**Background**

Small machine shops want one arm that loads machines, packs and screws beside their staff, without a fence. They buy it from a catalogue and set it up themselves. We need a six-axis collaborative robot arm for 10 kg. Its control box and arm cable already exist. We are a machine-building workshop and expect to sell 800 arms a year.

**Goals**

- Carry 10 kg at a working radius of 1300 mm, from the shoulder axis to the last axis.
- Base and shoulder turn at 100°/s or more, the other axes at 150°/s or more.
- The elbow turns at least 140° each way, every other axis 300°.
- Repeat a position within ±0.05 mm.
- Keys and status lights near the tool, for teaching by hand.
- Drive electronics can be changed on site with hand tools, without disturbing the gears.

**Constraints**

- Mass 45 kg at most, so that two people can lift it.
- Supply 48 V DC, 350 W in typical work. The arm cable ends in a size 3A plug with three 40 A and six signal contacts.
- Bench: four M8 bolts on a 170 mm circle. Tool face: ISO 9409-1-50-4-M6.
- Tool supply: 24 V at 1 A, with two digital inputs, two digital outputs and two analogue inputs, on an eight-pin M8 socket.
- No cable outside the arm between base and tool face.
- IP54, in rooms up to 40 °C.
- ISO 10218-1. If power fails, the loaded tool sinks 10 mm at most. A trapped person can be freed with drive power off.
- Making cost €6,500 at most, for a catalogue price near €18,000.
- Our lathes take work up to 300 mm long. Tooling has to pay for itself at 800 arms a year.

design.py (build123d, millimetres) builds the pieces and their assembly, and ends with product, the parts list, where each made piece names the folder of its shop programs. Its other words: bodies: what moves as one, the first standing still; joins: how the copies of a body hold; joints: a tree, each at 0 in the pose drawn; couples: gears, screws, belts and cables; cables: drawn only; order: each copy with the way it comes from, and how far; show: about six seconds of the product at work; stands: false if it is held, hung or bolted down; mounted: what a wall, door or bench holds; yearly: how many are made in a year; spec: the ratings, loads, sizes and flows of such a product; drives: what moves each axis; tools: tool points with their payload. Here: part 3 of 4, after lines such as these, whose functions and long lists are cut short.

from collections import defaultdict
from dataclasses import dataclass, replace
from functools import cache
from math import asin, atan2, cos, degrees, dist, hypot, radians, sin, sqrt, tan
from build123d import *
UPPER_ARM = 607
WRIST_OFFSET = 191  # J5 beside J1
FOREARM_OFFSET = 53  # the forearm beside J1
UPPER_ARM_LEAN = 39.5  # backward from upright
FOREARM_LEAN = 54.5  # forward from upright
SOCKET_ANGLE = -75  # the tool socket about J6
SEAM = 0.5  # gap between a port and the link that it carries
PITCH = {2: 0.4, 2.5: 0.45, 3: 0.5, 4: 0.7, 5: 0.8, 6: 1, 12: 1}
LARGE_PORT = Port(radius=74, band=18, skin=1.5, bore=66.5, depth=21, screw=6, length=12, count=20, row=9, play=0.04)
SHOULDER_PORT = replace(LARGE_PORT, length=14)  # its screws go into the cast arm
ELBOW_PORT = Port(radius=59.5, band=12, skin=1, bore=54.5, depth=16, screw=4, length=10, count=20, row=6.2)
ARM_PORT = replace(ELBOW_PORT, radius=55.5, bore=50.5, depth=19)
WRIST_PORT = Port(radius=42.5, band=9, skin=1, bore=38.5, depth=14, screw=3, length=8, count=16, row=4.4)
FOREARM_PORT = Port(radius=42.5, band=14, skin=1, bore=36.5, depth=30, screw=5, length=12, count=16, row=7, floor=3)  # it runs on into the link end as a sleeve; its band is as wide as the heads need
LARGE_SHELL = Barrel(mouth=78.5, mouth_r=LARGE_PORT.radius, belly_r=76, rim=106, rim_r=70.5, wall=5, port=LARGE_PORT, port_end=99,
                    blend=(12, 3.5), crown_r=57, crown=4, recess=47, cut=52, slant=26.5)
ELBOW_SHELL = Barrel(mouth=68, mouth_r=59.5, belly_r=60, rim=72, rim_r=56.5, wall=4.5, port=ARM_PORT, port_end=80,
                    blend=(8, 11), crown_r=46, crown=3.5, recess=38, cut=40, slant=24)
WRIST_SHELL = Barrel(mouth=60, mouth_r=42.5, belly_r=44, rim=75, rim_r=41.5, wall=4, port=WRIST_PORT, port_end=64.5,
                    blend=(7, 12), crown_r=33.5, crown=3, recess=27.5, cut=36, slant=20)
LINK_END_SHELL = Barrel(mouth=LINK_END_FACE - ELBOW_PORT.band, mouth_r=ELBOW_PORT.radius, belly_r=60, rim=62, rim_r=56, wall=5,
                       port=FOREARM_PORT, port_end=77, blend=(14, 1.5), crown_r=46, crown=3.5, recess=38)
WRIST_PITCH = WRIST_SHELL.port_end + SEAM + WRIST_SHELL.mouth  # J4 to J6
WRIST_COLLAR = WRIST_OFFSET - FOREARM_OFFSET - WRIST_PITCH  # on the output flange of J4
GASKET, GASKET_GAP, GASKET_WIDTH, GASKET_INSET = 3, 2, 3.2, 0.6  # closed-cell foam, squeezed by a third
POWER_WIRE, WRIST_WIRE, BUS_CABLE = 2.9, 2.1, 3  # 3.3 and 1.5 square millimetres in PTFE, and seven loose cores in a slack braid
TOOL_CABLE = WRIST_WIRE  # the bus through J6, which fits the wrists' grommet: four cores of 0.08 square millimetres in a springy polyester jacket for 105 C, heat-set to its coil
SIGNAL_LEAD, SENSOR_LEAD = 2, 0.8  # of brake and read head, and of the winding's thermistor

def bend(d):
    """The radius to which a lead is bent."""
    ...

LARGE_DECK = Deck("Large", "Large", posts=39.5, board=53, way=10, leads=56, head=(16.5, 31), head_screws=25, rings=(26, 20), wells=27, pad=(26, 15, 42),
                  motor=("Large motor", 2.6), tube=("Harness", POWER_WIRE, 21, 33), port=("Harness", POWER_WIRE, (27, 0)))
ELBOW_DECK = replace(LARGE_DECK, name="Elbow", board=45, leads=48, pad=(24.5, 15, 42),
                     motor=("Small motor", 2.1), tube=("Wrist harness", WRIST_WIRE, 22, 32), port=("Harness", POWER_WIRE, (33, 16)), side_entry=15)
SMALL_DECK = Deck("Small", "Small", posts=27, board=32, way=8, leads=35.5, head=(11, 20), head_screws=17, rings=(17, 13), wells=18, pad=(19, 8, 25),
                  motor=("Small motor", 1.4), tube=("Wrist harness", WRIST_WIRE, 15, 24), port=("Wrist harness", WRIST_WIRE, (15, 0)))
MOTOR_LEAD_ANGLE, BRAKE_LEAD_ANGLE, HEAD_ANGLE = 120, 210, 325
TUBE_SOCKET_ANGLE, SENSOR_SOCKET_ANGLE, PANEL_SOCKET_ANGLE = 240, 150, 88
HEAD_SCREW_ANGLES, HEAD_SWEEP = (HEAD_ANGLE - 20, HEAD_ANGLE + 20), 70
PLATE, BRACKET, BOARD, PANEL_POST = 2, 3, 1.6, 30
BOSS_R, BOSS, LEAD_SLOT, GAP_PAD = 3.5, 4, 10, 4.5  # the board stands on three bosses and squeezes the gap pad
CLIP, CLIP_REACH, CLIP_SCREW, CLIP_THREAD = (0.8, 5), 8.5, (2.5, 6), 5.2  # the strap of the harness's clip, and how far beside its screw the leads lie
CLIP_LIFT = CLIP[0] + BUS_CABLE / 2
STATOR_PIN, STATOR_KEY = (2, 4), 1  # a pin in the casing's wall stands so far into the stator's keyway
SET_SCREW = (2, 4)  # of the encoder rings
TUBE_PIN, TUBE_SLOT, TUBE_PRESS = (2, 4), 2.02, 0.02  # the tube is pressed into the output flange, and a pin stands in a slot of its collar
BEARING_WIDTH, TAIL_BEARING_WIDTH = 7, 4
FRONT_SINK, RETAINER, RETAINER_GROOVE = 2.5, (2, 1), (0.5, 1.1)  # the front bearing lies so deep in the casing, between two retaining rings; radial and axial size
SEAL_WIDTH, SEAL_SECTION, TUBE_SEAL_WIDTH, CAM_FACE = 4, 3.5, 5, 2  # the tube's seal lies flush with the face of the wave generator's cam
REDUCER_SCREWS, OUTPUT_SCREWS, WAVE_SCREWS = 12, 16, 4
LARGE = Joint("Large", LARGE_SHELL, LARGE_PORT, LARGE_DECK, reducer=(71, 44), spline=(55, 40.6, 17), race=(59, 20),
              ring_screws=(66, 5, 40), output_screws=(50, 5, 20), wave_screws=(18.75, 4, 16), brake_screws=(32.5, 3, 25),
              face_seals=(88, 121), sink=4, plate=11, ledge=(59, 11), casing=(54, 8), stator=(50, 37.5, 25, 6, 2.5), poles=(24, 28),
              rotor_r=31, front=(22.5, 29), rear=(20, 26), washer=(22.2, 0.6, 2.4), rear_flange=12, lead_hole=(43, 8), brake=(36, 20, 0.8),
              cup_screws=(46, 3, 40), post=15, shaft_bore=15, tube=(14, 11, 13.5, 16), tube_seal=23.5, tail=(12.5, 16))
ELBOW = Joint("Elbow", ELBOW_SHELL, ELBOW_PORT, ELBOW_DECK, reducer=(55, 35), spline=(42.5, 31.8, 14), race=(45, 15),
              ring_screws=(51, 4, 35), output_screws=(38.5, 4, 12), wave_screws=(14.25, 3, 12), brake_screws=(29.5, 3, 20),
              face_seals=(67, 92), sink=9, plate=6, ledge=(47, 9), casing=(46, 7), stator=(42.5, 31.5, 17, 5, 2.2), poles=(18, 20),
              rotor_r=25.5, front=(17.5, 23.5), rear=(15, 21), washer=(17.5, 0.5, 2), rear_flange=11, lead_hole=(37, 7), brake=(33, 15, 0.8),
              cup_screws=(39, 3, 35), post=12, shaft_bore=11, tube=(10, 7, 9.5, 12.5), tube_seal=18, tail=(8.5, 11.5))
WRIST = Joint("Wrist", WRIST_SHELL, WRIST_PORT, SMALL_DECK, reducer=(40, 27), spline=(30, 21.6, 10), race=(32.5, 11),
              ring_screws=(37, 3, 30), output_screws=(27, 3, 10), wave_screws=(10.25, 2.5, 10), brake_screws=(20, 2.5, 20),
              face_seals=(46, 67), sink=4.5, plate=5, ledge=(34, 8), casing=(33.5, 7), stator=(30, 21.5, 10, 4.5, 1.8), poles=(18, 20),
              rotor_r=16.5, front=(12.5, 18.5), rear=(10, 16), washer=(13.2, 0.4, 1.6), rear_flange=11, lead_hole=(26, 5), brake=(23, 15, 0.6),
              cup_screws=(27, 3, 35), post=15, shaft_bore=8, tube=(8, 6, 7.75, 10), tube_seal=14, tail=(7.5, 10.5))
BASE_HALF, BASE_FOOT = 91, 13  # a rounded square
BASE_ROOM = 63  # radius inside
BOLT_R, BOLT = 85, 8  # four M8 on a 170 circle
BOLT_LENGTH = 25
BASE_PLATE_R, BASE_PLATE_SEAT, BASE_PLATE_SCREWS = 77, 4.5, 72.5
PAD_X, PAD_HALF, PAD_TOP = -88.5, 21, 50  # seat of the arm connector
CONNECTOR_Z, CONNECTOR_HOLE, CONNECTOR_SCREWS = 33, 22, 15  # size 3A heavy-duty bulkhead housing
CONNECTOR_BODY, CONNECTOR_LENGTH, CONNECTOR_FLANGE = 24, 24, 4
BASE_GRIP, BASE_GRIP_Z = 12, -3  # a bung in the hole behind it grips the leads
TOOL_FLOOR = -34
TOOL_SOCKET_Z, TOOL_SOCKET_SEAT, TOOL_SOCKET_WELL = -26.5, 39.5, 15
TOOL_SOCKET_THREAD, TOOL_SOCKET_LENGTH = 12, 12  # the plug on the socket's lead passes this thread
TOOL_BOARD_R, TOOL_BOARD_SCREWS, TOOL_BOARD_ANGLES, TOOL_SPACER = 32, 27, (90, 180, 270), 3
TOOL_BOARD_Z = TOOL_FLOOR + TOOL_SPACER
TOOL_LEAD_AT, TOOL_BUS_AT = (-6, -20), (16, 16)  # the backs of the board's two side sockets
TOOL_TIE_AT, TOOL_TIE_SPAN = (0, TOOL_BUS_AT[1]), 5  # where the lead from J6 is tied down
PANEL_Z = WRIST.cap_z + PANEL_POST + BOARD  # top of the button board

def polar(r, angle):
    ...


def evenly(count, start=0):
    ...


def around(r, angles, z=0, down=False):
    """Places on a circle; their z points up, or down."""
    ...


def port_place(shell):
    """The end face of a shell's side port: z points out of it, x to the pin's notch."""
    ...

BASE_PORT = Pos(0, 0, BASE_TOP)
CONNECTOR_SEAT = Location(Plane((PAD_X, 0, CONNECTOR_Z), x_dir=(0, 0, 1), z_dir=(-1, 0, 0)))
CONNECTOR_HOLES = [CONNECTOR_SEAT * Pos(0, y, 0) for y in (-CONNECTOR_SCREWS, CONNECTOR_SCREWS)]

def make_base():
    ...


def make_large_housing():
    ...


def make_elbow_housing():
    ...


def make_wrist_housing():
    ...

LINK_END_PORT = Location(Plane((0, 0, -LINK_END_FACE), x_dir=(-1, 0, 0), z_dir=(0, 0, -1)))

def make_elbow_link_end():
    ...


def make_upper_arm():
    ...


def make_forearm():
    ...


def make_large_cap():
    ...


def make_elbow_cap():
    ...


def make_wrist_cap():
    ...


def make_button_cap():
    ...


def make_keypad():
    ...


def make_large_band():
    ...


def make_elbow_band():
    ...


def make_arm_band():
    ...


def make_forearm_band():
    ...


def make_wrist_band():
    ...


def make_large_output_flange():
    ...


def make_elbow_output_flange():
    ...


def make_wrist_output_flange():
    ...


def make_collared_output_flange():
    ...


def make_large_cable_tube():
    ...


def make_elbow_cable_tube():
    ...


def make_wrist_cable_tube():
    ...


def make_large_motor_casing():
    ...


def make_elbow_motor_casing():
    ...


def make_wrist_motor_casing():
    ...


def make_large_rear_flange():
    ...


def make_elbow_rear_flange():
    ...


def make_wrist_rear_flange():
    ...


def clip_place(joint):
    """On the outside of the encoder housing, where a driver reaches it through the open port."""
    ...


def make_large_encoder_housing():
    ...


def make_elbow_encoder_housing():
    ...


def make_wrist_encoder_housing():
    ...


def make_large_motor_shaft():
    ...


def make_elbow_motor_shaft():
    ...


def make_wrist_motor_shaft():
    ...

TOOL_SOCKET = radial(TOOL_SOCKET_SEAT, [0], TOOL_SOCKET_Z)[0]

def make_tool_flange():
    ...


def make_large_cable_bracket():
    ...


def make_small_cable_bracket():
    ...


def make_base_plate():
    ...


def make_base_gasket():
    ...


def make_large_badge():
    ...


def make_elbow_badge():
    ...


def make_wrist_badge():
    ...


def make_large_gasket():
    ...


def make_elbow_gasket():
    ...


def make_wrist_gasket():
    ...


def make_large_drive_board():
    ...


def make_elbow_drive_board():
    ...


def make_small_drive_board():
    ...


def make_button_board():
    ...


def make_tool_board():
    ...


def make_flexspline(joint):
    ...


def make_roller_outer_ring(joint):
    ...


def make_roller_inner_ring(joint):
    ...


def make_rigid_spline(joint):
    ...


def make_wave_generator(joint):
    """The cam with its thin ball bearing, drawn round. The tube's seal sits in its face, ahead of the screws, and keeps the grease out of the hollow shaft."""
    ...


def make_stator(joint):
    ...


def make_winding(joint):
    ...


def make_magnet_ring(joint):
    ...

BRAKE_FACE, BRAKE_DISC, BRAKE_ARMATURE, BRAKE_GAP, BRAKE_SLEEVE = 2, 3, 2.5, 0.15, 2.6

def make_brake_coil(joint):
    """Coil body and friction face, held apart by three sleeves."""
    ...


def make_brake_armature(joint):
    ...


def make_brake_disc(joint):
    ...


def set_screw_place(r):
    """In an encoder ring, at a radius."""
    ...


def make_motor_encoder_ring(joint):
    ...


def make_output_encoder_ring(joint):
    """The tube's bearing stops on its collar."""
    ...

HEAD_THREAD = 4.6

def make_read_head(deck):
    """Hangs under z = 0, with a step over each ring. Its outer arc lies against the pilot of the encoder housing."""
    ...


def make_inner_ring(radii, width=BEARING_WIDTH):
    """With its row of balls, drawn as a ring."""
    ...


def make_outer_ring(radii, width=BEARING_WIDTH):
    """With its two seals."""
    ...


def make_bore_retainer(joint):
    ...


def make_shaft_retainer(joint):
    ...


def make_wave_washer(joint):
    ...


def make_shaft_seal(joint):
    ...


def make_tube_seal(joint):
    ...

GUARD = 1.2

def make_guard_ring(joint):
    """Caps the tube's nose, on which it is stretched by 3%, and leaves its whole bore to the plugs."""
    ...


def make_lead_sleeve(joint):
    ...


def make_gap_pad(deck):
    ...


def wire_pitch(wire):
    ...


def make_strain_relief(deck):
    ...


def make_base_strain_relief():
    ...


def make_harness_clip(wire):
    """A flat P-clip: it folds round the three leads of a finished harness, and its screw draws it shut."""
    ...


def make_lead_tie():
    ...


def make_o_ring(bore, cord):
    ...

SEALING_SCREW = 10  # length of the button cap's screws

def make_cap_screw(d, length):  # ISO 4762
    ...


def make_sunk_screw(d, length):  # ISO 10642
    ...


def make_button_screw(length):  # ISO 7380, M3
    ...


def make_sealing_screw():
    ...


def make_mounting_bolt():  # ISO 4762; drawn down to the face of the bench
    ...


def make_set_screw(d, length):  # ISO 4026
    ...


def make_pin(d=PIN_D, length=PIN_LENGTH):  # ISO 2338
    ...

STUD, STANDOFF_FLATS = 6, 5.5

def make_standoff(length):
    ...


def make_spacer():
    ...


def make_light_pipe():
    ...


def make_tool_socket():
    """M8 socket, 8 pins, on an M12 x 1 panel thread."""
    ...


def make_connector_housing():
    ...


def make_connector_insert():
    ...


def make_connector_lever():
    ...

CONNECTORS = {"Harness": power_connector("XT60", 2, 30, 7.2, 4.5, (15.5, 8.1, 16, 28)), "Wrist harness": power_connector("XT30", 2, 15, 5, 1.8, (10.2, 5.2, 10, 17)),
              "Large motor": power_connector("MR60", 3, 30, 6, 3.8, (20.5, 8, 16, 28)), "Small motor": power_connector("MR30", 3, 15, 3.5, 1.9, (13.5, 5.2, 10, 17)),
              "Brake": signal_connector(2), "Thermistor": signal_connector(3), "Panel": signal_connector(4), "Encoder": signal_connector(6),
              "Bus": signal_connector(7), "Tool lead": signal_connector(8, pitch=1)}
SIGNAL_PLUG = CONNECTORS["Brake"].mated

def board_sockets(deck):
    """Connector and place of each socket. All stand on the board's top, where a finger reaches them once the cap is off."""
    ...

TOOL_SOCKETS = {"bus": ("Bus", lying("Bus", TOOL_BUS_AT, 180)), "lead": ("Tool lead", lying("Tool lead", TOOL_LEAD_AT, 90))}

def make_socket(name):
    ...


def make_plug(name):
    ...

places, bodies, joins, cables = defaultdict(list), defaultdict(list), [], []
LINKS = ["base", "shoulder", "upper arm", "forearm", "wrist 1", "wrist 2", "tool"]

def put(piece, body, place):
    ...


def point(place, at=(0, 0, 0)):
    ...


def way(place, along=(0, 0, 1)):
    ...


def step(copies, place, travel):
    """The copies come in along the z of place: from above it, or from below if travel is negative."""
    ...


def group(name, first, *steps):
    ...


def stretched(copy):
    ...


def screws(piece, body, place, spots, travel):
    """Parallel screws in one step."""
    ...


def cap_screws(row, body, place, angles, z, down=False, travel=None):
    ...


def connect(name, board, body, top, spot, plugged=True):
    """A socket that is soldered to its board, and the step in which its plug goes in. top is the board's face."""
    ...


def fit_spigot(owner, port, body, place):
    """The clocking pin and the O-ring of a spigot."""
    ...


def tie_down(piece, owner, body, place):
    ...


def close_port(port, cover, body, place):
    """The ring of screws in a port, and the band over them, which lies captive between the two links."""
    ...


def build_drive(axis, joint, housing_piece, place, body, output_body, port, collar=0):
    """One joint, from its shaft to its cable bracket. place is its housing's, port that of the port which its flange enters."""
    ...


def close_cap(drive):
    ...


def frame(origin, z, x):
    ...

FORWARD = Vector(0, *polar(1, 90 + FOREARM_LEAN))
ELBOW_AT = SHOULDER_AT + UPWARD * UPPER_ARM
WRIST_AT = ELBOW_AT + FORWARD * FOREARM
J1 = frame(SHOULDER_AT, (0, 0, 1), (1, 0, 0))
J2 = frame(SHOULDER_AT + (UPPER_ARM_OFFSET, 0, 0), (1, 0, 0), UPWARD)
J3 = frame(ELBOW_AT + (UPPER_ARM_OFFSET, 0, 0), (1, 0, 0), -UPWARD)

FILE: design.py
LINK_END = frame(ELBOW_AT + (FOREARM_OFFSET, 0, 0), (-1, 0, 0), FORWARD)
J4 = frame(WRIST_AT + (FOREARM_OFFSET, 0, 0), (-1, 0, 0), -FORWARD)
J5 = frame(WRIST_AT + (WRIST_OFFSET, 0, 0), (0, 1, 0), (-1, 0, 0))
J6 = frame(WRIST_AT + (WRIST_OFFSET, -WRIST_PITCH, 0), (0, 0, 1), (0, 1, 0))
TOOL = frame(J6.position - (0, 0, WRIST_SHELL.mouth + SEAM), (0, 0, 1), (*polar(1, SOCKET_ANGLE), 0))

PORT_1, PORT_2, PORT_3 = J1 * port_place(LARGE_SHELL), J2 * port_place(LARGE_SHELL), J3 * port_place(ELBOW_SHELL)
PORT_4, PORT_5, PORT_6 = (place * port_place(WRIST_SHELL) for place in (J4, J5, J6))
ELBOW_SEAM, FOREARM_ROOT = LINK_END * LINK_END_PORT, LINK_END * port_place(LINK_END_SHELL)

base = put("Base", "base", Location())
drives = [build_drive("J1", LARGE, "Large housing", J1, "shoulder", "base", BASE_PORT),
          build_drive("J2", LARGE, "Large housing", J2, "upper arm", "shoulder", PORT_1),
          build_drive("J3", ELBOW, "Elbow housing", J3, "upper arm", "forearm", ELBOW_SEAM),
          build_drive("J4", WRIST, "Wrist housing", J4, "forearm", "wrist 1", PORT_5, WRIST_COLLAR),
          build_drive("J5", WRIST, "Wrist housing", J5, "wrist 1", "wrist 2", PORT_6),
          build_drive("J6", WRIST, "Wrist housing", J6, "wrist 2", "tool", TOOL)]
upper_arm, link_end, forearm = put("Upper arm", "upper arm", PORT_2), put("Elbow link end", "forearm", LINK_END), put("Forearm", "forearm", FOREARM_ROOT)
tool_flange, tool_socket = put("Tool flange", "tool", TOOL), put("Tool socket", "tool", TOOL * TOOL_SOCKET)
connector = [put(f"Connector {part}", "base", CONNECTOR_SEAT) for part in ("housing", "insert", "lever")]
bolts = [put("Mounting bolt", "base", spot) for spot in around(BOLT_R, evenly(4, 45), BASE_FOOT)]
joins.extend([bolt, base, "rests"] for bolt in bolts)  # in use they are tightened into the bench, which isn't drawn
base_gasket = put("Base gasket", "base", Pos(0, 0, BASE_PLATE_SEAT + (GASKET_GAP - GASKET) / 2))
tool_board = put("Tool board", "tool", TOOL * Pos(0, 0, TOOL_BOARD_Z))
TOOL_BOARD_TOP = TOOL * Pos(0, 0, TOOL_BOARD_Z + BOARD)
tool_sockets = {role: connect(name, tool_board, "tool", TOOL_BOARD_TOP, spot) for role, (name, spot) in TOOL_SOCKETS.items()}
base_relief = put("Base strain relief", "base", CONNECTOR_SEAT * Pos(0, 0, BASE_GRIP_Z))
joins.append([base_relief, base, "press"])

# Every screw but those of the caps goes in with threadlocker, and each motor casing lies on its ledge in flange sealant.
# Each spigot is pressed home on its port's floor while its screws are tightened, crosswise.
# The harnesses come finished and tested. Each is plugged into a drive and clipped to it through the open port; its coil is laid in, and its far plugs
# are threaded one after the other through the next tube, board and bracket as the two links are brought together.
# That of J2 is threaded through the upper arm. J3 is held beside the arm's end while it is plugged in and clipped there, and the slack folds back into the arm.
# That of J4 drops through the upright forearm, and is drawn out of the link end's wide port before this goes onto J3.
order = [
    *(item for drive in drives for item in drive["steps"]),
    group("upper arm", upper_arm, *fit_spigot(upper_arm, SHOULDER_PORT, "upper arm", PORT_2), *fit_spigot(upper_arm, ARM_PORT, "upper arm", PORT_3)),
    group("forearm", forearm, *fit_spigot(forearm, FOREARM_PORT, "forearm", FOREARM_ROOT), *fit_spigot(forearm, WRIST_PORT, "forearm", PORT_4)),
    group("forearm link", "@J4", step("@forearm", PORT_4, 40), *close_port(WRIST_PORT, "Wrist band", "forearm", PORT_4),
          step(link_end, FOREARM_ROOT, -50), *close_port(FOREARM_PORT, "Forearm band", "forearm", FOREARM_ROOT)),
    group("tool board", tool_board, step([socket for socket, _ in tool_sockets.values()], TOOL, 15), tool_sockets["bus"][1],
          tie_down("Lead tie", tool_board, "tool", TOOL_BOARD_TOP * Pos(TOOL_TIE_AT))),
    group("tool", tool_flange, step(tool_socket, TOOL * TOOL_SOCKET, 25), screws("Board spacer", "tool", TOOL, around(TOOL_BOARD_SCREWS, TOOL_BOARD_ANGLES, TOOL_FLOOR), 45),
          step("@tool board", TOOL, 45),
          cap_screws((TOOL_BOARD_SCREWS, 3, 10), "tool", TOOL, TOOL_BOARD_ANGLES, TOOL_BOARD_Z + BOARD, travel=50), tool_sockets["lead"][1]),
    {"put": [base]}, step(base_relief, CONNECTOR_SEAT, 25), step(connector, CONNECTOR_SEAT, 20),
    screws("Cap screw M3x10", "base", Location(), [spot * Pos(0, 0, CONNECTOR_FLANGE) for spot in CONNECTOR_HOLES], 45),
    step(bolts, Location(), 40),
    step("@J1", BASE_PORT, 40), *close_port(LARGE_PORT, "Large band", "base", BASE_PORT),
    step(base_gasket, Location(), -15), step(put("Base plate", "base", Pos(0, 0, BASE_PLATE_SEAT - PLATE)), Location(), -15),
    screws("Button screw M3x8", "base", Location(), around(BASE_PLATE_SCREWS, evenly(4), BASE_PLATE_SEAT - PLATE, down=True), 20),
    step("@J2", PORT_1, 40), *close_port(LARGE_PORT, "Large band", "shoulder", PORT_1),
    step("@upper arm", PORT_2, 40), *close_port(SHOULDER_PORT, "Large band", "upper arm", PORT_2),
    group("wired J3", "@J3", *drives[2]["clipping"]),
    step("@wired J3", PORT_3, -40), *close_port(ARM_PORT, "Arm band", "upper arm", PORT_3),
    step("@forearm link", ELBOW_SEAM, -40), *close_port(ELBOW_PORT, "Elbow band", "forearm", ELBOW_SEAM),
    step("@J5", PORT_5, -40), *close_port(WRIST_PORT, "Wrist band", "wrist 1", PORT_5), stretched(put("Wrist band", "wrist 1", PORT_5 * Pos(0, 0, WRIST_COLLAR))),
    step("@J6", PORT_6, -40), *close_port(WRIST_PORT, "Wrist band", "wrist 2", PORT_6),
    step("@tool", TOOL, -40), *close_port(WRIST_PORT, "Flange band", "tool", TOOL),
    *(item for drive in drives for item in close_cap(drive))]


# Wiring

COIL_TURNS = {"Large": 3.75, "Wrist": 2.75, "Tool": 3.25}  # of the slack under each joint that turns 360 degrees each way; J3's twist runs out along the forearm
COIL_GAP, COIL_SPREAD = 4.5, 8.5  # from the tube's mouth to the first turn, and by how much the tool's flat coil widens
TOOL_COIL_BEND, TOOL_COIL_OFFSET = 4 * TOOL_CABLE, 4.5  # the curl that leads into that coil, and how far beside the tube's axis it begins
ARM_FOLD, ARM_FOLD_R = 60, 12  # the slack in the upper arm: how far the harness runs back, and the radius of its two turns


def stations(body, place, rows):
    """Points of a cable in the xz plane of place: x, z, and its heading in degrees from x toward z."""
    return [(body, place * Pos(x, 0, z) * Rot(0, -heading, 0)) for x, z, heading in rows]


def level_stations(body, place, rows):
    """Points at which a cable runs level: x, y, z, and its heading in degrees from x toward y."""
    return [(body, place * Pos(x, y, z) * Rot(0, 0, heading)) for x, y, z, heading in rows]


def backward(path):
    return [(body, spot * Rot(0, 180, 0)) for body, spot in reversed(path)]


def side_step(before, after):
    """Two ways that run in one direction, joined by an S."""
    (body, start), (_, end) = before[-1], after[0]
    chord, ahead = (end.position - start.position).normalized(), Vector(way(start, (1, 0, 0)))
    heading = chord * 2 * chord.dot(ahead) - ahead
    return [*before, (body, frame((start.position + end.position) / 2, heading.cross(Vector(way(start)).cross(heading)), heading)), *after]


def cable(d, finish, path, beside=0):
    through, side = [], Vector(way(path[0][1], (0, 1, 0)))
    for body, spot in path:
        across = Vector(way(spot, (0, 1, 0)))
        side = across if across.dot(side) >= 0 else -across
        through.append([body, [round(v, 3) for v in spot.position + side * beside], way(spot, (1, 0, 0))])
    cables.append({"d": d, "finish": finish, "through": through})


def harness(wire, route):
    """The 48 V pair, with the bus cable between its two wires. route gives the way of "power" and of "bus"."""
    for d, finish, lead, k in ((wire, "red plastic", "power", 1), (BUS_CABLE, "grey plastic", "bus", 0), (wire, "black plastic", "power", -1)):
        cable(d, finish, route(lead), k * wire_pitch(wire))


def plug_top(joint, role):
    return joint.board_z + BOARD + CONNECTORS[board_sockets(joint.deck)[role][0]].mated


def arch(drive, start, role, d, high=0):
    """A service loop: up at start, over, and down into a plug on the board."""
    (x, y, _), low, r = board_sockets(drive["joint"].deck)[role][1].position, plug_top(drive["joint"], role), bend(d)
    place, span, high = drive["place"] * Pos(start) * Rot(0, 0, degrees(atan2(y - start[1], x - start[0]))), dist(start, (x, y)), max(high, low)
    rows = [(0, high, 90), (r, high + r, 0), (span - r, high + r, 0), (span, high, -90), (span, low, -90)]
    return stations(drive["body"], place, [row for before, row in zip([(0, 0), *rows], rows) if dist(before[:2], row[:2]) > 0.01])


def through_tube(drive, lead):
    """From the output flange up the cable tube and over the strain relief to the board."""
    joint, place = drive["joint"], drive["place"] * Rot(0, 0, TUBE_SOCKET_ANGLE)
    loop = arch(drive, (0, 0), f"tube {lead}", joint.deck.tube[1] if lead == "power" else BUS_CABLE, max(joint.cap_z + 1, plug_top(joint, "tube power")))
    return stations(drive["output body"], place, [(0, joint.nose_z, 90)]) + stations(drive["body"], place, [(0, joint.roof_z, 90)]) + loop


def coil(body, place, b, turns, drop=0, offset=0, spread=0):
    """The slack of a joint, which winds up and unwinds as it turns: the leads leave its tube along the z of place, and curl out into a coil round its axis.
    b is their least radius. The coil ends drop further along z and spread further out, and its centre lies offset toward x."""
    def spot(x, y, z, heading, climb=0):
        return body, place * Pos(x, y, z) * Rot(0, 0, heading) * Rot(0, -climb, 0)
    path, r = [spot(0, 0, -b, -45, 90)], (1 + sqrt(2)) * b - offset
    for angle in (-135, -90, -45):
        x, y = polar(b, angle)
        path.append(spot(sqrt(2) * b + x, y, 0, angle + 90))
    steps = round(8 * turns)
    for k in range(steps + 1):
        x, y = polar(r + spread * k / steps, 45 * k)
        path.append(spot(offset + x, y, drop * k / steps, 45 * k + 90, degrees(atan2(drop, radians(360 * turns) * r)) * (0 < k < steps)))
    return path


def harness_bend(wire):
    """The least radius of three leads side by side."""
    return max(bend(BUS_CABLE), bend(wire) + wire_pitch(wire))


def tube_mouth(drive):
    """In the plane where the slack under a joint begins; z points away from the joint."""
    return Vector(point(drive["place"], (0, 0, drive["joint"].mouth_z - GUARD - COIL_GAP))), -Vector(way(drive["place"]))


def through_port(drive, lead, carries=None):
    """From the board down through the clip, and out of the port: straight along its axis, or through the coil of the joint that the port carries."""
    joint, deck, place, body = drive["joint"], drive["joint"].deck, drive["place"], drive["body"]
    kind, d = CONNECTORS[deck.port[0]], deck.port[1] if lead == "power" else BUS_CABLE
    if deck.side_entry and lead == "power":
        x, z = deck.side_entry + kind.mated, joint.board_z + BOARD + kind.width / 2
        path = stations(body, place, [(x, z, 0), (x + bend(d), z - bend(d), -90)])
    else:
        path = backward(arch(drive, (deck.leads, 0), f"port {lead}", d, 0 if deck.side_entry else plug_top(joint, "port power")))
    path += stations(body, place * clip_place(joint) * Pos(0, CLIP_REACH, CLIP_LIFT), [(side * CLIP[1] / 2, 0, 180) for side in (1, -1)])
    if not carries:
        return path + stations(body, place, [(deck.leads + joint.clip_z, 0, 0)])
    (origin, along), b = tube_mouth(carries), harness_bend(deck.port[1])
    drop, low = (origin - place.position).length - deck.leads - 1.5, -joint.ledge_z - 1.3 - wire_pitch(deck.port[1]) - deck.port[1] / 2  # it clears the wall round the reducer
    return side_step(path, backward(coil(body, frame(origin, along, way(place)), b, COIL_TURNS[joint.name], drop, ((1 + sqrt(2)) * b - low) / 2)))


def through_base():
    """From the arm connector through its bung, and up the coil of J1."""
    origin, along = tube_mouth(drives[0])
    slack = coil("base", frame(origin, along, (-1, 0, 0)), harness_bend(POWER_WIRE), COIL_TURNS["Large"], origin.Z - CONNECTOR_Z)
    return side_step(stations("base", Location(), [(PAD_X - 1, CONNECTOR_Z, 0), (4 - BASE_ROOM, CONNECTOR_Z, 0)]), backward(slack))


def arm_fold():
    """The slack between the clips of J2 and J3 lies as a Z in the middle of the upper arm."""
    x, r = ARM_FOLD / 2, ARM_FOLD_R
    return stations("upper arm", J2 * Pos(UPPER_ARM / 2, 0, 0), [(x, -2 * r, 0), (x + r, -r, 90), (x, 0, 180), (-x, 0, 180), (-x - r, r, 90), (-x, 2 * r, 0)])


def drive_leads(drive):
    """Motor, thermistor, brake and read head: out through the slots of the encoder housing, and up past the board's edge."""
    joint, place, body, deck = drive["joint"], drive["place"], drive["body"], drive["joint"].deck
    (r, hole), wire, pitch = joint.lead_hole, deck.motor[1], CONNECTORS[deck.motor[0]].pitch
    def from_winding(offset, beside):
        rows = [(r + offset[0], offset[1], joint.rear_z - 1), (r + offset[0], offset[1], joint.brake_z + 1), (deck.leads, beside, joint.ceiling_z - 2)]
        return [stations(body, place * Rot(0, 0, MOTOR_LEAD_ANGLE) * Pos(0, y, 0), [(x, z, 90)])[0] for x, y, z in rows]
    for k in (-1, 0, 1):
        loop = [(body, spot * Pos(0, -k * pitch, 0)) for _, spot in arch(drive, polar(deck.leads, MOTOR_LEAD_ANGLE), "motor", wire)]
        cable(wire, "orange plastic", from_winding(polar(0.58 * wire, 120 * k), k * wire) + loop)
    beside = tuple(Vector(deck.leads, pitch + wire).rotate(Axis.Z, MOTOR_LEAD_ANGLE))[:2]
    cable(SENSOR_LEAD, "white plastic", from_winding(polar(hole / 2 - 1.3, 60), 1.5 * wire + SENSOR_LEAD / 2) + arch(drive, beside, "thermistor", SENSOR_LEAD))
    coil, turn = joint.brake_z + BRAKE_FACE + BRAKE_DISC + BRAKE_ARMATURE + 3, bend(SIGNAL_LEAD)
    for role, angle, start, z in (("brake", BRAKE_LEAD_ANGLE, joint.brake_r, coil), ("encoder", HEAD_ANGLE, deck.head[1], joint.output_ring_z + 1)):
        out = stations(body, place * Rot(0, 0, angle), [(start, z, 0), (deck.leads - turn, z, 0), (deck.leads, z + turn, 90)])
        cable(SIGNAL_LEAD, "blue plastic", out + arch(drive, polar(deck.leads, angle), role, SIGNAL_LEAD))


def tool_leads():
    """The tool takes only a thin bus lead, which the grommet grips in the side hole at its slit. It ends in a flat coil over the board, and is tied down before its plug.
    The coil is laid in with J6 at zero, and has room to open and to close by a full turn."""
    r, top, (x, y) = bend(BUS_CABLE), TOOL_BOARD_Z + BOARD + CONNECTORS["Bus"].width / 2, TOOL_TIE_AT
    gripped = [(body, spot * Pos(0, -wire_pitch(WRIST_WIRE), 0)) for body, spot in through_tube(drives[5], "bus") if body != "tool"]
    mouth = frame(*tube_mouth(drives[5]), way(TOOL, (0, -1, 0))) * Pos(-TOOL_COIL_OFFSET, 0, 0)
    slack = coil("tool", mouth, TOOL_COIL_BEND, COIL_TURNS["Tool"], offset=TOOL_COIL_OFFSET, spread=COIL_SPREAD)
    cable(TOOL_CABLE, "grey plastic", backward(gripped) + slack + level_stations("tool", TOOL, [
        (x, y, TOOL_BOARD_Z + BOARD + TOOL_CABLE / 2, 0), (TOOL_BUS_AT[0] - SIGNAL_PLUG, y, top, 0)]))
    x, y = TOOL_LEAD_AT
    cable(BUS_CABLE, "grey plastic", level_stations("tool", TOOL, [
        (TOOL_SOCKET_SEAT - TOOL_SOCKET_LENGTH, 0, TOOL_SOCKET_Z, 180), (x + r, 0, top, 180), (x, -r, top, -90), (x, y + SIGNAL_PLUG, top, -90)]))


def panel_lead():
    """It lies in a level service loop under the button board, which is plugged in while it is held clear of its posts."""
    r, top = bend(BUS_CABLE), PANEL_Z - BOARD - SIGNAL_PLUG
    place = J6 * Rot(0, 0, PANEL_SOCKET_ANGLE) * Pos(SMALL_DECK.signal_sockets, 0, 0)
    loop = level_stations("wrist 2", place * Pos(-sqrt(2) * r, 0, 0), [(*polar(r, angle), top - r, angle + 90) for angle in evenly(8)[1:]])
    cable(BUS_CABLE, "grey plastic", stations("wrist 2", place, [(0, plug_top(WRIST, "panel"), 90), (0, top - 2 * r, 90)]) + loop + stations("wrist 2", place, [(0, top, 90)]))


ELBOW_WAY = stations("forearm", LINK_END, [(0, -25, 90), (25, 0, 0)])
harness(POWER_WIRE, lambda lead: through_base() + through_tube(drives[0], lead))
harness(POWER_WIRE, lambda lead: through_port(drives[0], lead, drives[1]) + through_tube(drives[1], lead))
harness(POWER_WIRE, lambda lead: through_port(drives[1], lead) + arm_fold() + backward(through_port(drives[2], lead)))
harness(WRIST_WIRE, lambda lead: backward(through_tube(drives[2], lead)) + ELBOW_WAY + backward(through_port(drives[3], lead)))
harness(WRIST_WIRE, lambda lead: backward(through_tube(drives[3], lead)) + backward(through_port(drives[4], lead, drives[3])))
harness(WRIST_WIRE, lambda lead: backward(through_tube(drives[4], lead)) + backward(through_port(drives[5], lead, drives[4])))
for drive in drives:
    drive_leads(drive)
tool_leads()
panel_lead()


# What the pieces are

def made(folder, material, finish):
    return {"folder": folder, "material": material, "finish": finish}


def bought(name, material, finish, grams, **more):
    return {"bought": name, "material": material, "finish": finish, "grams": grams, **more}


def thread(d, start, end, male=False):
    return {"male": male, "d": d, "pitch": PITCH[d], "from": start, "to": end}


def threads(d, spots, depth):
    return [thread(d, point(spot), point(spot, (0, 0, -depth))) for spot in spots]


def encoder_ring_piece(bore, outer, code):
    return bought(f"magnetic encoder ring {2 * outer:g} with a set screw, bore {2 * bore:g}, {code}", "steel with magnetic rubber", "blackened steel", round(0.08 * (outer ** 2 - bore ** 2)),
                  threads=threads(SET_SCREW[0], [set_screw_place(outer)], outer - bore))


def retainer_piece(seat, r, depth):
    return bought(f"single-turn retaining ring, a circlip without lugs, for a {2 * r:g} mm {seat}, groove {2 * (r + depth):g} x {RETAINER_GROOVE[1]}", "spring steel", "blackened steel", round(0.095 * r, 1), flexible=True)


def drive_pieces(joint, reducer, motor, brake, bearings, washer, grams):
    """The pieces of one size of drive. grams: the reducer's five, the motor's three and the brake's three."""
    size, folder = joint.name, joint.name.lower()
    grams = iter(grams)
    pieces = {
        f"{size} housing": made(f"{folder}_housing", "aluminium A356", "white paint"),
        f"{size} cap": made(f"{folder}_cap", "ABS V0", "black plastic"),
        f"{size} badge": made(f"{folder}_badge", "ABS", "black plastic"),
        f"{size} gasket": made(f"{folder}_gasket", "foam", "black foam"),
        f"{size} band": made(f"{folder}_band", "rubber NBR", "white plastic"),
        f"{size} output flange": made(f"{folder}_output_flange", *(("aluminium 6061-T6", "aluminium") if joint is WRIST else ("alloy steel 42CrMo4", "blackened steel"))),
        f"{size} cable tube": made(f"{folder}_cable_tube", "steel C45", "blackened steel"),
        f"{size} motor casing": made(f"{folder}_motor_casing", "aluminium 6061-T6", "aluminium"),
        f"{size} rear flange": made(f"{folder}_rear_flange", "aluminium 6061-T6", "aluminium"),
        f"{size} encoder housing": made(f"{folder}_encoder_housing", "aluminium 6061-T6", "aluminium"),
        f"{size} motor shaft": made(f"{folder}_motor_shaft", "alloy steel 42CrMo4", "bright steel"),
        f"{size} flexspline": bought(reducer, "alloy steel", "grey steel", next(grams)),
        f"{size} roller outer ring": bought(reducer, "bearing steel", "bright steel", next(grams)),
        f"{size} roller inner ring": bought(reducer, "bearing steel", "bright steel", next(grams)),
        f"{size} rigid spline": bought(reducer, "ductile iron", "grey steel", next(grams), threads=threads(
            joint.output_screws[1], around(joint.output_screws[0], evenly(OUTPUT_SCREWS), down=True), joint.spline[2] - 2)),
        f"{size} wave generator": bought(reducer, "alloy steel", "bright steel", next(grams)),
        f"{size} stator": bought(motor, "laminated silicon steel", "steel", next(grams)),
        f"{size} winding": bought(motor, "copper, potted", "copper", next(grams)),
        f"{size} magnet ring": bought(motor, "steel ring with neodymium magnets", "nickel", next(grams)),
        f"{size} brake coil": bought(brake, "steel with copper coil", "zinc steel", next(grams)),
        f"{size} brake armature": bought(brake, "steel", "blackened steel", next(grams)),
        f"{size} brake disc": bought(brake, "friction lining on steel", "#6b5a45 plastic", next(grams)),
        f"{size} motor encoder ring": encoder_ring_piece(joint.tail_r, joint.deck.rings[0], "17 bit"),
        f"{size} output encoder ring": encoder_ring_piece(joint.tail[0], joint.deck.rings[1], "absolute 19 bit"),
        f"{size} wave washer": bought(washer, "spring steel", "bright steel", round(joint.washer[2] ** 3 / 5, 1), flexible=True),
        f"{size} bore retainer": retainer_piece("bore", joint.front[1], RETAINER_GROOVE[0]),
        f"{size} shaft retainer": retainer_piece("shaft", joint.front[0], -RETAINER_GROOVE[0]),
        f"{size} shaft seal": bought(f"rotary shaft seal {2 * joint.front[0]:g} x {2 * (joint.front[0] + SEAL_SECTION):g} x {SEAL_WIDTH}, type G, nbr", "rubber NBR", "black rubber", round(joint.front[0] / 6, 1)),
        f"{size} tube seal": bought(f"rotary shaft seal {2 * joint.tube[0]:g} x {2 * joint.tube_seal:g} x {TUBE_SEAL_WIDTH}, nbr", "rubber NBR", "black rubber", round(joint.tube_seal ** 2 / 60, 1)),
        f"{size} lead sleeve": bought(f"silicone cable sleeve with a collar, for a {joint.lead_hole[1]} mm hole", "silicone", "black rubber", round(joint.lead_hole[1] / 30, 1)),
        f"{size} guard ring": bought(f"rubber end sleeve for a {2 * joint.tube[0] - 1:g} mm tube, bore {2 * joint.tube[1]:g}", "rubber", "black rubber", round(joint.tube[0] / 20, 1))}
    for end, radii, width, number in zip(("front", "rear", "tail"), (joint.front, joint.rear, joint.tail), (BEARING_WIDTH, BEARING_WIDTH, TAIL_BEARING_WIDTH), bearings):
        name, share = f"sealed ball bearing {number}, {2 * radii[0]:g} x {2 * radii[1]:g} x {width}", (width / BEARING_WIDTH) ** 2
        pieces[f"{size} {end} bearing inner ring"] = bought(name, "bearing steel", "ground steel", round(0.8 * share * radii[0]))
        pieces[f"{size} {end} bearing outer ring"] = bought(name, "bearing steel", "ground steel", round(0.7 * share * radii[1]))
    return pieces


def deck_pieces(deck):
    """The elbow has the large read head, gap pad and bracket."""
    size, wire = deck.size, deck.tube[1]
    return {f"{size} cable bracket": made(f"{size.lower()}_cable_bracket", "stainless steel 304", "stainless steel"),
            f"{deck.name} drive board": made(f"{deck.name.lower()}_drive_board", "FR4", "green"),
            f"{size} read head": bought(f"twin magnetic encoder read head {2 * deck.head[1]:g}, SSI, counts the rotor's turns without a battery, 3.3 V 60 mA", "potted circuit board", "black plastic",
                                        round(deck.head[1] / 8), threads=threads(2, around(deck.head_screws, HEAD_SCREW_ANGLES), HEAD_THREAD)),
            f"{size} gap pad": bought(f"soft thermal gap pad {deck.pad[2]} x {deck.pad[1]} x {GAP_PAD}, 5 W/mK, insulating, tacky", "silicone", "#8fa3b8 plastic", round(0.003 * GAP_PAD * deck.pad[1] * deck.pad[2], 1)),
            f"{deck.name} strain relief": bought(f"slit rubber grommet for a {2 * deck.way} mm hole, {BRACKET} mm panel, gripping leads of {wire}, {BUS_CABLE} and {wire} mm", "rubber", "black rubber", round(deck.way ** 2 / 40, 1))}


def connector_pieces():
    pieces = {}
    for name, kind in CONNECTORS.items():
        material, finish = ("tinned", "#e8e2cf plastic") if kind.latched else ("gilded", "#e9b620 plastic")
        for half in ("socket", "side socket", "plug"):
            if f"{name} {half}" in places:
                pieces[f"{name} {half}"] = bought(kind.text + ", side entry" * (half == "side socket"), f"PA6-GF30 V0 with {material} brass contacts", finish,
                                                  round(kind.length * kind.width * kind.height / (900 if kind.latched else 600), 1))
    return pieces


def standard_pieces():
    pieces = {}
    for name in places:
        kind, _, size = name.rpartition(" ")
        standard = {"Cap screw": "ISO4762", "Countersunk screw": "ISO10642", "Button screw": "ISO7380", "Set screw": "ISO4026", "O-ring": "ORING"}.get(kind)
        if standard:
            pieces[name] = {"bought": f"{standard} {size}", "finish": "black rubber" if kind == "O-ring" else "blackened steel"}
        elif kind == "Standoff":
            length = int(size[3:])
            pieces[name] = bought(f"male-female hexagon standoff M3 x {length} + {STUD}, {STANDOFF_FLATS} across flats, zinc-plated steel", "free-cutting steel 11SMnPb30", "zinc steel", round(0.206 * length, 1),
                                  threads=[thread(3, [0, 0, -0.75], [0, 0, -STUD], male=True), thread(3, [0, 0, length], [0, 0, length - STUD])])
    return pieces


# Reducer ratio, rated and peak torque, speed, and the angle from the upright arm to the pose, about the axis of each joint.
# Rated is the lesser of the reducer's limit for average torque and the motor's continuous torque at 75 % efficiency.
# Peak is the reducer's repeated peak. The large and the elbow brake slip at about that torque, so that a stop doesn't overload the gear.
AXES = [(120, 281, 459, 120, 0), (120, 281, 459, 120, -UPPER_ARM_LEAN), (100, 135, 204, 180, UPPER_ARM_LEAN + FOREARM_LEAN),
        (100, 37, 70, 180, FOREARM_LEAN - 90), (100, 37, 70, 180, 90), (100, 37, 70, 180, 0)]
joints, couples, ratings = [], [], []
for drive, parent, child, (ratio, rated, peak, speed, pose) in zip(drives, LINKS, LINKS[1:], AXES):
    axis, limit, where = drive["axis"], 160 if drive["joint"] is ELBOW else 360, {"at": point(drive["place"]), "axis": way(drive["place"])}
    joints.append({"name": axis, "type": "hinge", "on": parent, "moves": child, **where, "range": [-limit - pose, limit - pose]})
    joints.append({"name": f"{axis} rotor", "type": "hinge", "on": drive["body"], "moves": f"{axis} rotor", **where})
    # With the flexspline held, the rigid spline follows the cam at one turn in ratio + 1
    couples.append({"follows": f"{axis} rotor", "drive": axis, "ratio": (ratio + 1) * (1 if drive["body"] == parent else -1), "between": drive["gear"], "unit": True})
    ratings.append({"joint": axis, "by": drive["motor"], "rated": rated, "peak": peak, "speed": speed, "brake": True})

ARM_CONNECTOR = "heavy-duty connector size 3A, bulkhead housing with gasket and lever, 50 V, 3 power contacts of 40 A and 6 signal contacts of 5 A"


def copies(name, piece):
    return [place * piece for place in places[name]]


if __name__ == "__main__":
    assembly = Compound(children=[
        *copies("Base", make_base()),  # Base
        *copies("Large housing", make_large_housing()),  # Large housing
        *copies("Large motor casing", make_large_motor_casing()),  # Large motor casing
        *copies("Large motor shaft", make_large_motor_shaft()),  # Large motor shaft
        *copies("Large rear flange", make_large_rear_flange()),  # Large rear flange
        *copies("Large output flange", make_large_output_flange()),  # Large output flange
        *copies("Large cable tube", make_large_cable_tube()),  # Large cable tube
        *copies("Large encoder housing", make_large_encoder_housing()),  # Large encoder housing
        *copies("Large drive board", make_large_drive_board()),  # Large drive board
        *copies("Large cable bracket", make_large_cable_bracket()),  # Large cable bracket
        *copies("Elbow housing", make_elbow_housing()),  # Elbow housing
        *copies("Elbow motor casing", make_elbow_motor_casing()),  # Elbow motor casing
        *copies("Elbow motor shaft", make_elbow_motor_shaft()),  # Elbow motor shaft
        *copies("Elbow rear flange", make_elbow_rear_flange()),  # Elbow rear flange
        *copies("Elbow output flange", make_elbow_output_flange()),  # Elbow output flange
        *copies("Elbow cable tube", make_elbow_cable_tube()),  # Elbow cable tube
        *copies("Elbow encoder housing", make_elbow_encoder_housing()),  # Elbow encoder housing
        *copies("Elbow drive board", make_elbow_drive_board()),  # Elbow drive board
        *copies("Wrist housing", make_wrist_housing()),  # Wrist housing
        *copies("Wrist motor casing", make_wrist_motor_casing()),  # Wrist motor casing
        *copies("Wrist motor shaft", make_wrist_motor_shaft()),  # Wrist motor shaft
        *copies("Wrist rear flange", make_wrist_rear_flange()),  # Wrist rear flange
        *copies("Collared output flange", make_collared_output_flange()),  # Collared output flange
        *copies("Wrist cable tube", make_wrist_cable_tube()),  # Wrist cable tube
        *copies("Wrist encoder housing", make_wrist_encoder_housing()),  # Wrist encoder housing
        *copies("Small drive board", make_small_drive_board()),  # Small drive board
        *copies("Small cable bracket", make_small_cable_bracket()),  # Small cable bracket
        *copies("Wrist output flange", make_wrist_output_flange()),  # Wrist output flange
        *copies("Upper arm", make_upper_arm()),  # Upper arm
        *copies("Elbow link end", make_elbow_link_end()),  # Elbow link end
        *copies("Forearm", make_forearm()),  # Forearm
        *copies("Tool flange", make_tool_flange()),  # Tool flange
        *copies("Base gasket", make_base_gasket()),  # Base gasket
        *copies("Tool board", make_tool_board()),  # Tool board
        *copies("Base plate", make_base_plate()),  # Base plate
        *copies("Large band", make_large_band()),  # Large band
        *copies("Arm band", make_arm_band()),  # Arm band
        *copies("Elbow band", make_elbow_band()),  # Elbow band
        *copies("Forearm band", make_forearm_band()),  # Forearm band
        *copies("Wrist band", make_wrist_band()),  # Wrist band
        *copies("Flange band", make_wrist_band()),  # Flange band
        *copies("Large gasket", make_large_gasket()),  # Large gasket
        *copies("Large cap", make_large_cap()),  # Large cap
        *copies("Large badge", make_large_badge()),  # Large badge
        *copies("Elbow gasket", make_elbow_gasket()),  # Elbow gasket
        *copies("Elbow cap", make_elbow_cap()),  # Elbow cap
        *copies("Elbow badge", make_elbow_badge()),  # Elbow badge
        *copies("Wrist gasket", make_wrist_gasket()),  # Wrist gasket
        *copies("Wrist cap", make_wrist_cap()),  # Wrist cap

        *copies("Wrist badge", make_wrist_badge()),  # Wrist badge
        *copies("Button board", make_button_board()),  # Button board
        *copies("Keypad", make_keypad()),  # Keypad
        *copies("Button cap", make_button_cap()),  # Button cap
        *copies("Large magnet ring", make_magnet_ring(LARGE)),  # Large magnet ring
        *copies("Large stator", make_stator(LARGE)),  # Large stator
        *copies("Large winding", make_winding(LARGE)),  # Large winding
        *copies("Large front bearing inner ring", make_inner_ring(LARGE.front)),  # Large front bearing inner ring
        *copies("Large front bearing outer ring", make_outer_ring(LARGE.front)),  # Large front bearing outer ring
        *copies("Large rear bearing inner ring", make_inner_ring(LARGE.rear)),  # Large rear bearing inner ring
        *copies("Large rear bearing outer ring", make_outer_ring(LARGE.rear)),  # Large rear bearing outer ring
        *copies("Large tail bearing inner ring", make_inner_ring(LARGE.tail, TAIL_BEARING_WIDTH)),  # Large tail bearing inner ring
        *copies("Large tail bearing outer ring", make_outer_ring(LARGE.tail, TAIL_BEARING_WIDTH)),  # Large tail bearing outer ring
        *copies("Large tube seal", make_tube_seal(LARGE)),  # Large tube seal
        *copies("Large shaft seal", make_shaft_seal(LARGE)),  # Large shaft seal
        *copies("Large bore retainer", make_bore_retainer(LARGE)),  # Large bore retainer
        *copies("Large shaft retainer", make_shaft_retainer(LARGE)),  # Large shaft retainer
        *copies("Large wave washer", make_wave_washer(LARGE)),  # Large wave washer
        *copies("Large lead sleeve", make_lead_sleeve(LARGE)),  # Large lead sleeve
        *copies("Large brake coil", make_brake_coil(LARGE)),  # Large brake coil
        *copies("Large brake armature", make_brake_armature(LARGE)),  # Large brake armature
        *copies("Large brake disc", make_brake_disc(LARGE)),  # Large brake disc
        *copies("Large motor encoder ring", make_motor_encoder_ring(LARGE)),  # Large motor encoder ring
        *copies("Large flexspline", make_flexspline(LARGE)),  # Large flexspline
        *copies("Large roller outer ring", make_roller_outer_ring(LARGE)),  # Large roller outer ring
        *copies("Large roller inner ring", make_roller_inner_ring(LARGE)),  # Large roller inner ring
        *copies("Large rigid spline", make_rigid_spline(LARGE)),  # Large rigid spline
        *copies("Large wave generator", make_wave_generator(LARGE)),  # Large wave generator
        *copies("Large guard ring", make_guard_ring(LARGE)),  # Large guard ring
        *copies("Large output encoder ring", make_output_encoder_ring(LARGE)),  # Large output encoder ring
        *copies("Large read head", make_read_head(LARGE_DECK)),  # Large read head
        *copies("Large gap pad", make_gap_pad(LARGE_DECK)),  # Large gap pad
        *copies("Large strain relief", make_strain_relief(LARGE_DECK)),  # Large strain relief
        *copies("Large motor socket", make_socket("Large motor")),  # Large motor socket
        *copies("Large motor plug", make_plug("Large motor")),  # Large motor plug
        *copies("Brake socket", make_socket("Brake")),  # Brake socket
        *copies("Brake plug", make_plug("Brake")),  # Brake plug
        *copies("Encoder socket", make_socket("Encoder")),  # Encoder socket
        *copies("Encoder plug", make_plug("Encoder")),  # Encoder plug
        *copies("Harness socket", make_socket("Harness")),  # Harness socket
        *copies("Harness side socket", make_socket("Harness")),  # Harness side socket
        *copies("Harness plug", make_plug("Harness")),  # Harness plug
        *copies("Wrist harness socket", make_socket("Wrist harness")),  # Wrist harness socket
        *copies("Wrist harness plug", make_plug("Wrist harness")),  # Wrist harness plug
        *copies("Bus socket", make_socket("Bus")),  # Bus socket
        *copies("Bus side socket", make_socket("Bus")),  # Bus side socket
        *copies("Bus plug", make_plug("Bus")),  # Bus plug
        *copies("Thermistor socket", make_socket("Thermistor")),  # Thermistor socket
        *copies("Thermistor plug", make_plug("Thermistor")),  # Thermistor plug
        *copies("Harness clip", make_harness_clip(POWER_WIRE)),  # Harness clip
        *copies("Wrist harness clip", make_harness_clip(WRIST_WIRE)),  # Wrist harness clip
        *copies("Lead tie", make_lead_tie()),  # Lead tie
        *copies("Base strain relief", make_base_strain_relief()),  # Base strain relief
        *copies("Clocking pin", make_pin()),  # Clocking pin
        *copies("Stator pin", make_pin(*STATOR_PIN)),  # Stator pin
        *copies("Tube pin", make_pin(*TUBE_PIN)),  # Tube pin
        *copies("Set screw M2x4", make_set_screw(2, 4)),  # Set screw M2x4
        *copies("Elbow magnet ring", make_magnet_ring(ELBOW)),  # Elbow magnet ring
        *copies("Elbow stator", make_stator(ELBOW)),  # Elbow stator
        *copies("Elbow winding", make_winding(ELBOW)),  # Elbow winding
        *copies("Elbow front bearing inner ring", make_inner_ring(ELBOW.front)),  # Elbow front bearing inner ring
        *copies("Elbow front bearing outer ring", make_outer_ring(ELBOW.front)),  # Elbow front bearing outer ring
        *copies("Elbow rear bearing inner ring", make_inner_ring(ELBOW.rear)),  # Elbow rear bearing inner ring
        *copies("Elbow rear bearing outer ring", make_outer_ring(ELBOW.rear)),  # Elbow rear bearing outer ring
        *copies("Elbow tail bearing inner ring", make_inner_ring(ELBOW.tail, TAIL_BEARING_WIDTH)),  # Elbow tail bearing inner ring
        *copies("Elbow tail bearing outer ring", make_outer_ring(ELBOW.tail, TAIL_BEARING_WIDTH)),  # Elbow tail bearing outer ring
        *copies("Elbow tube seal", make_tube_seal(ELBOW)),  # Elbow tube seal
        *copies("Elbow shaft seal", make_shaft_seal(ELBOW)),  # Elbow shaft seal
        *copies("Elbow bore retainer", make_bore_retainer(ELBOW)),  # Elbow bore retainer
        *copies("Elbow shaft retainer", make_shaft_retainer(ELBOW)),  # Elbow shaft retainer
        *copies("Elbow wave washer", make_wave_washer(ELBOW)),  # Elbow wave washer
        *copies("Elbow lead sleeve", make_lead_sleeve(ELBOW)),  # Elbow lead sleeve
        *copies("Elbow brake coil", make_brake_coil(ELBOW)),  # Elbow brake coil
        *copies("Elbow brake armature", make_brake_armature(ELBOW)),  # Elbow brake armature
        *copies("Elbow brake disc", make_brake_disc(ELBOW)),  # Elbow brake disc
        *copies("Elbow motor encoder ring", make_motor_encoder_ring(ELBOW)),  # Elbow motor encoder ring
        *copies("Elbow flexspline", make_flexspline(ELBOW)),  # Elbow flexspline
        *copies("Elbow roller outer ring", make_roller_outer_ring(ELBOW)),  # Elbow roller outer ring
        *copies("Elbow roller inner ring", make_roller_inner_ring(ELBOW)),  # Elbow roller inner ring
        *copies("Elbow rigid spline", make_rigid_spline(ELBOW)),  # Elbow rigid spline
        *copies("Elbow wave generator", make_wave_generator(ELBOW)),  # Elbow wave generator
        *copies("Elbow guard ring", make_guard_ring(ELBOW)),  # Elbow guard ring
        *copies("Elbow output encoder ring", make_output_encoder_ring(ELBOW)),  # Elbow output encoder ring
        *copies("Elbow strain relief", make_strain_relief(ELBOW_DECK)),  # Elbow strain relief
        *copies("Small strain relief", make_strain_relief(SMALL_DECK)),  # Small strain relief
        *copies("Wrist magnet ring", make_magnet_ring(WRIST)),  # Wrist magnet ring
        *copies("Wrist stator", make_stator(WRIST)),  # Wrist stator
        *copies("Wrist winding", make_winding(WRIST)),  # Wrist winding
        *copies("Wrist front bearing inner ring", make_inner_ring(WRIST.front)),  # Wrist front bearing inner ring
        *copies("Wrist front bearing outer ring", make_outer_ring(WRIST.front)),  # Wrist front bearing outer ring
        *copies("Wrist rear bearing inner ring", make_inner_ring(WRIST.rear)),  # Wrist rear bearing inner ring
        *copies("Wrist rear bearing outer ring", make_outer_ring(WRIST.rear)),  # Wrist rear bearing outer ring
        *copies("Wrist tail bearing inner ring", make_inner_ring(WRIST.tail, TAIL_BEARING_WIDTH)),  # Wrist tail bearing inner ring
        *copies("Wrist tail bearing outer ring", make_outer_ring(WRIST.tail, TAIL_BEARING_WIDTH)),  # Wrist tail bearing outer ring
        *copies("Wrist tube seal", make_tube_seal(WRIST)),  # Wrist tube seal
        *copies("Wrist shaft seal", make_shaft_seal(WRIST)),  # Wrist shaft seal
        *copies("Wrist bore retainer", make_bore_retainer(WRIST)),  # Wrist bore retainer
        *copies("Wrist shaft retainer", make_shaft_retainer(WRIST)),  # Wrist shaft retainer
        *copies("Wrist wave washer", make_wave_washer(WRIST)),  # Wrist wave washer
        *copies("Wrist lead sleeve", make_lead_sleeve(WRIST)),  # Wrist lead sleeve
        *copies("Wrist brake coil", make_brake_coil(WRIST)),  # Wrist brake coil
        *copies("Wrist brake armature", make_brake_armature(WRIST)),  # Wrist brake armature
        *copies("Wrist brake disc", make_brake_disc(WRIST)),  # Wrist brake disc
        *copies("Wrist motor encoder ring", make_motor_encoder_ring(WRIST)),  # Wrist motor encoder ring
        *copies("Wrist flexspline", make_flexspline(WRIST)),  # Wrist flexspline
        *copies("Wrist roller outer ring", make_roller_outer_ring(WRIST)),  # Wrist roller outer ring
        *copies("Wrist roller inner ring", make_roller_inner_ring(WRIST)),  # Wrist roller inner ring
        *copies("Wrist rigid spline", make_rigid_spline(WRIST)),  # Wrist rigid spline
        *copies("Wrist wave generator", make_wave_generator(WRIST)),  # Wrist wave generator
        *copies("Wrist guard ring", make_guard_ring(WRIST)),  # Wrist guard ring
        *copies("Wrist output encoder ring", make_output_encoder_ring(WRIST)),  # Wrist output encoder ring
        *copies("Small read head", make_read_head(SMALL_DECK)),  # Small read head
        *copies("Small gap pad", make_gap_pad(SMALL_DECK)),  # Small gap pad
        *copies("Small motor socket", make_socket("Small motor")),  # Small motor socket
        *copies("Small motor plug", make_plug("Small motor")),  # Small motor plug
        *copies("Panel socket", make_socket("Panel")),  # Panel socket
        *copies("Panel plug", make_plug("Panel")),  # Panel plug
        *copies("Tool socket", make_tool_socket()),  # Tool socket
        *copies("Connector housing", make_connector_housing()),  # Connector housing
        *copies("Connector insert", make_connector_insert()),  # Connector insert
        *copies("Connector lever", make_connector_lever()),  # Connector lever
        *copies("Mounting bolt", make_mounting_bolt()),  # Mounting bolt
        *copies("Tool lead side socket", make_socket("Tool lead")),  # Tool lead side socket
        *copies("Tool lead plug", make_plug("Tool lead")),  # Tool lead plug
        *copies("Board spacer", make_spacer()),  # Board spacer
        *copies("Light pipe", make_light_pipe()),  # Light pipe
        *copies("O-ring 88x1", make_o_ring(88, 1)),  # O-ring 88x1
        *copies("O-ring 121x1", make_o_ring(121, 1)),  # O-ring 121x1
        *copies("Countersunk screw M3x8", make_sunk_screw(3, 8)),  # Countersunk screw M3x8
        *copies("Cap screw M3x25", make_cap_screw(3, 25)),  # Cap screw M3x25
        *copies("Standoff M3x30", make_standoff(30)),  # Standoff M3x30
        *copies("O-ring 129x1.5", make_o_ring(129, 1.5)),  # O-ring 129x1.5
        *copies("Cap screw M2x8", make_cap_screw(2, 8)),  # Cap screw M2x8
        *copies("Cap screw M5x40", make_cap_screw(5, 40)),  # Cap screw M5x40
        *copies("Cap screw M4x16", make_cap_screw(4, 16)),  # Cap screw M4x16
        *copies("Cap screw M5x20", make_cap_screw(5, 20)),  # Cap screw M5x20
        *copies("Standoff M3x15", make_standoff(15)),  # Standoff M3x15
        *copies("Standoff M3x12", make_standoff(12)),  # Standoff M3x12
        *copies("Cap screw M3x8", make_cap_screw(3, 8)),  # Cap screw M3x8
        *copies("O-ring 67x1", make_o_ring(67, 1)),  # O-ring 67x1
        *copies("O-ring 92x1", make_o_ring(92, 1)),  # O-ring 92x1
        *copies("Cap screw M3x20", make_cap_screw(3, 20)),  # Cap screw M3x20
        *copies("Cap screw M3x35", make_cap_screw(3, 35)),  # Cap screw M3x35
        *copies("Cap screw M3x40", make_cap_screw(3, 40)),  # Cap screw M3x40
        *copies("O-ring 105x1.5", make_o_ring(105, 1.5)),  # O-ring 105x1.5
        *copies("Cap screw M4x35", make_cap_screw(4, 35)),  # Cap screw M4x35
        *copies("Cap screw M3x12", make_cap_screw(3, 12)),  # Cap screw M3x12
        *copies("Cap screw M4x12", make_cap_screw(4, 12)),  # Cap screw M4x12
        *copies("O-ring 46x1", make_o_ring(46, 1)),  # O-ring 46x1
        *copies("Cap screw M2.5x20", make_cap_screw(2.5, 20)),  # Cap screw M2.5x20
        *copies("O-ring 73x1.5", make_o_ring(73, 1.5)),  # O-ring 73x1.5
        *copies("Cap screw M3x30", make_cap_screw(3, 30)),  # Cap screw M3x30
        *copies("Cap screw M2.5x10", make_cap_screw(2.5, 10)),  # Cap screw M2.5x10
        *copies("Cap screw M3x10", make_cap_screw(3, 10)),  # Cap screw M3x10
        *copies("O-ring 69x1.5", make_o_ring(69, 1.5)),  # O-ring 69x1.5
        *copies("O-ring 97x1.5", make_o_ring(97, 1.5)),  # O-ring 97x1.5
        *copies("Button screw M3x8", make_button_screw(8)),  # Button screw M3x8
        *copies("Countersunk screw M6x12", make_sunk_screw(6, 12)),  # Countersunk screw M6x12
        *copies("Countersunk screw M6x14", make_sunk_screw(6, 14)),  # Countersunk screw M6x14
        *copies("Countersunk screw M4x10", make_sunk_screw(4, 10)),  # Countersunk screw M4x10
        *copies("Countersunk screw M5x12", make_sunk_screw(5, 12)),  # Countersunk screw M5x12
        *copies("Cap screw M2.5x6", make_cap_screw(2.5, 6)),  # Cap screw M2.5x6
        *copies("Cap screw M3x6", make_cap_screw(3, 6)),  # Cap screw M3x6
        *copies("Sealing screw", make_sealing_screw()),  # Sealing screw
    ])

product = {
    "name": "Six-axis collaborative robot arm, 10 kg",
    "yearly": 800,
    "pieces": {
        "Base": made("base", "aluminium A356", "black paint"),
        "Base plate": made("base_plate", "aluminium 5052-H32", "aluminium"),
        "Base gasket": made("base_gasket", "foam", "black foam"),
        "Upper arm": made("upper_arm", "aluminium A356", "white paint"),
        "Elbow link end": made("elbow_link_end", "aluminium A356", "white paint"),
        "Forearm": made("forearm", "aluminium A356", "white paint"),
        "Collared output flange": made("collared_output_flange", "aluminium 6061-T6", "white paint"),
        "Tool flange": made("tool_flange", "aluminium 6061-T6", "aluminium"),
        "Arm band": made("arm_band", "rubber NBR", "white plastic"),
        "Forearm band": made("forearm_band", "rubber NBR", "white plastic"),
        "Flange band": made("wrist_band", "rubber NBR", "#b9b7b2 plastic"),
        "Button cap": made("button_cap", "ABS V0", "black plastic"),
        "Keypad": made("keypad", "silicone", "dark grey plastic"),
        "Button board": made("button_board", "FR4", "green"),
        "Tool board": made("tool_board", "FR4", "green"),
        **drive_pieces(LARGE, "strain wave reducer, high-torque hat unit 32 with crossed roller bearing, 120 to 1, 281 N m on average, peak 459 N m",
                       "frameless torque motor 100 x 25 with thermistor, bore 62, 3.8 N m, 48 V, 19 A rms a phase, peak 26 A, 2450 rpm", "thin spring-applied brake 4 N m, 48 V 10 W, bore 39, 72 x 20",
                       (6809, 6808, 6705), "wave spring washer for bearing 6205, 51.6 x 44.4 x 0.6, 100 N", (260, 740, 880, 540, 420, 425, 250, 270, 310, 50, 30)),
        **drive_pieces(ELBOW, "strain wave reducer, high-torque hat unit 25 with crossed roller bearing, 100 to 1, 140 N m on average, peak 204 N m",
                       "frameless torque motor 85 x 17 with thermistor, bore 51, 1.8 N m, 48 V, 12 A rms a phase, peak 18.5 A, 3100 rpm", "thin spring-applied brake 2 N m, 48 V 8 W, bore 29, 66 x 15",
                       (6807, 6806, 6703), "wave spring washer for bearing 6004, 41.6 x 35 x 0.5, 75 N", (135, 380, 390, 240, 210, 213, 168, 140, 185, 48, 28)),
        **drive_pieces(WRIST, "strain wave reducer, high-torque hat unit 17 with crossed roller bearing, 100 to 1, 51 N m on average, peak 70 N m",
                       "frameless torque motor 60 x 10 with thermistor, bore 33, 0.5 N m, 48 V, 3.8 A rms a phase, peak 7.5 A, 3500 rpm", "thin spring-applied brake 0.6 N m, 48 V 6 W, bore 19, 46 x 15",
                       (6805, 6804, 6702), "wave spring washer for bearing 6201, 31.6 x 26.4 x 0.4, 50 N", (65, 160, 170, 95, 70, 68, 70, 54, 88, 22, 12)),
        **deck_pieces(LARGE_DECK),
        **deck_pieces(ELBOW_DECK),
        **deck_pieces(SMALL_DECK),
        **standard_pieces(),
        **connector_pieces(),
        "Harness clip": bought("flat nylon P-clip 9 x 3, 5 wide, M2.5", "PA6", "black plastic", 0.2),
        "Wrist harness clip": bought("flat nylon P-clip 7.5 x 3, 5 wide, M2.5", "PA6", "black plastic", 0.2),
        "Lead tie": bought("cable tie 2.5 x 100, heat-stabilised, trimmed", "PA6", "black plastic", 0.15),
        "Base strain relief": bought(f"slit rubber bung for a {CONNECTOR_HOLE} mm hole, gripping leads of {POWER_WIRE}, {BUS_CABLE} and {POWER_WIRE} mm", "rubber", "black rubber", 5.4),
        "Mounting bolt": bought(f"hexagon socket cap screw M{BOLT} x {BOLT_LENGTH}, zinc-plated 8.8, drawn down to the face of the bench", "alloy steel", "zinc steel", 15),
        "Sealing screw": bought(f"self-sealing button screw M3 x {SEALING_SCREW}, with an O-ring in its head", "alloy steel", "blackened steel", 0.6,
                                threads=[thread(3, [0, 0, 0], [0, 0, -SEALING_SCREW], male=True)]),
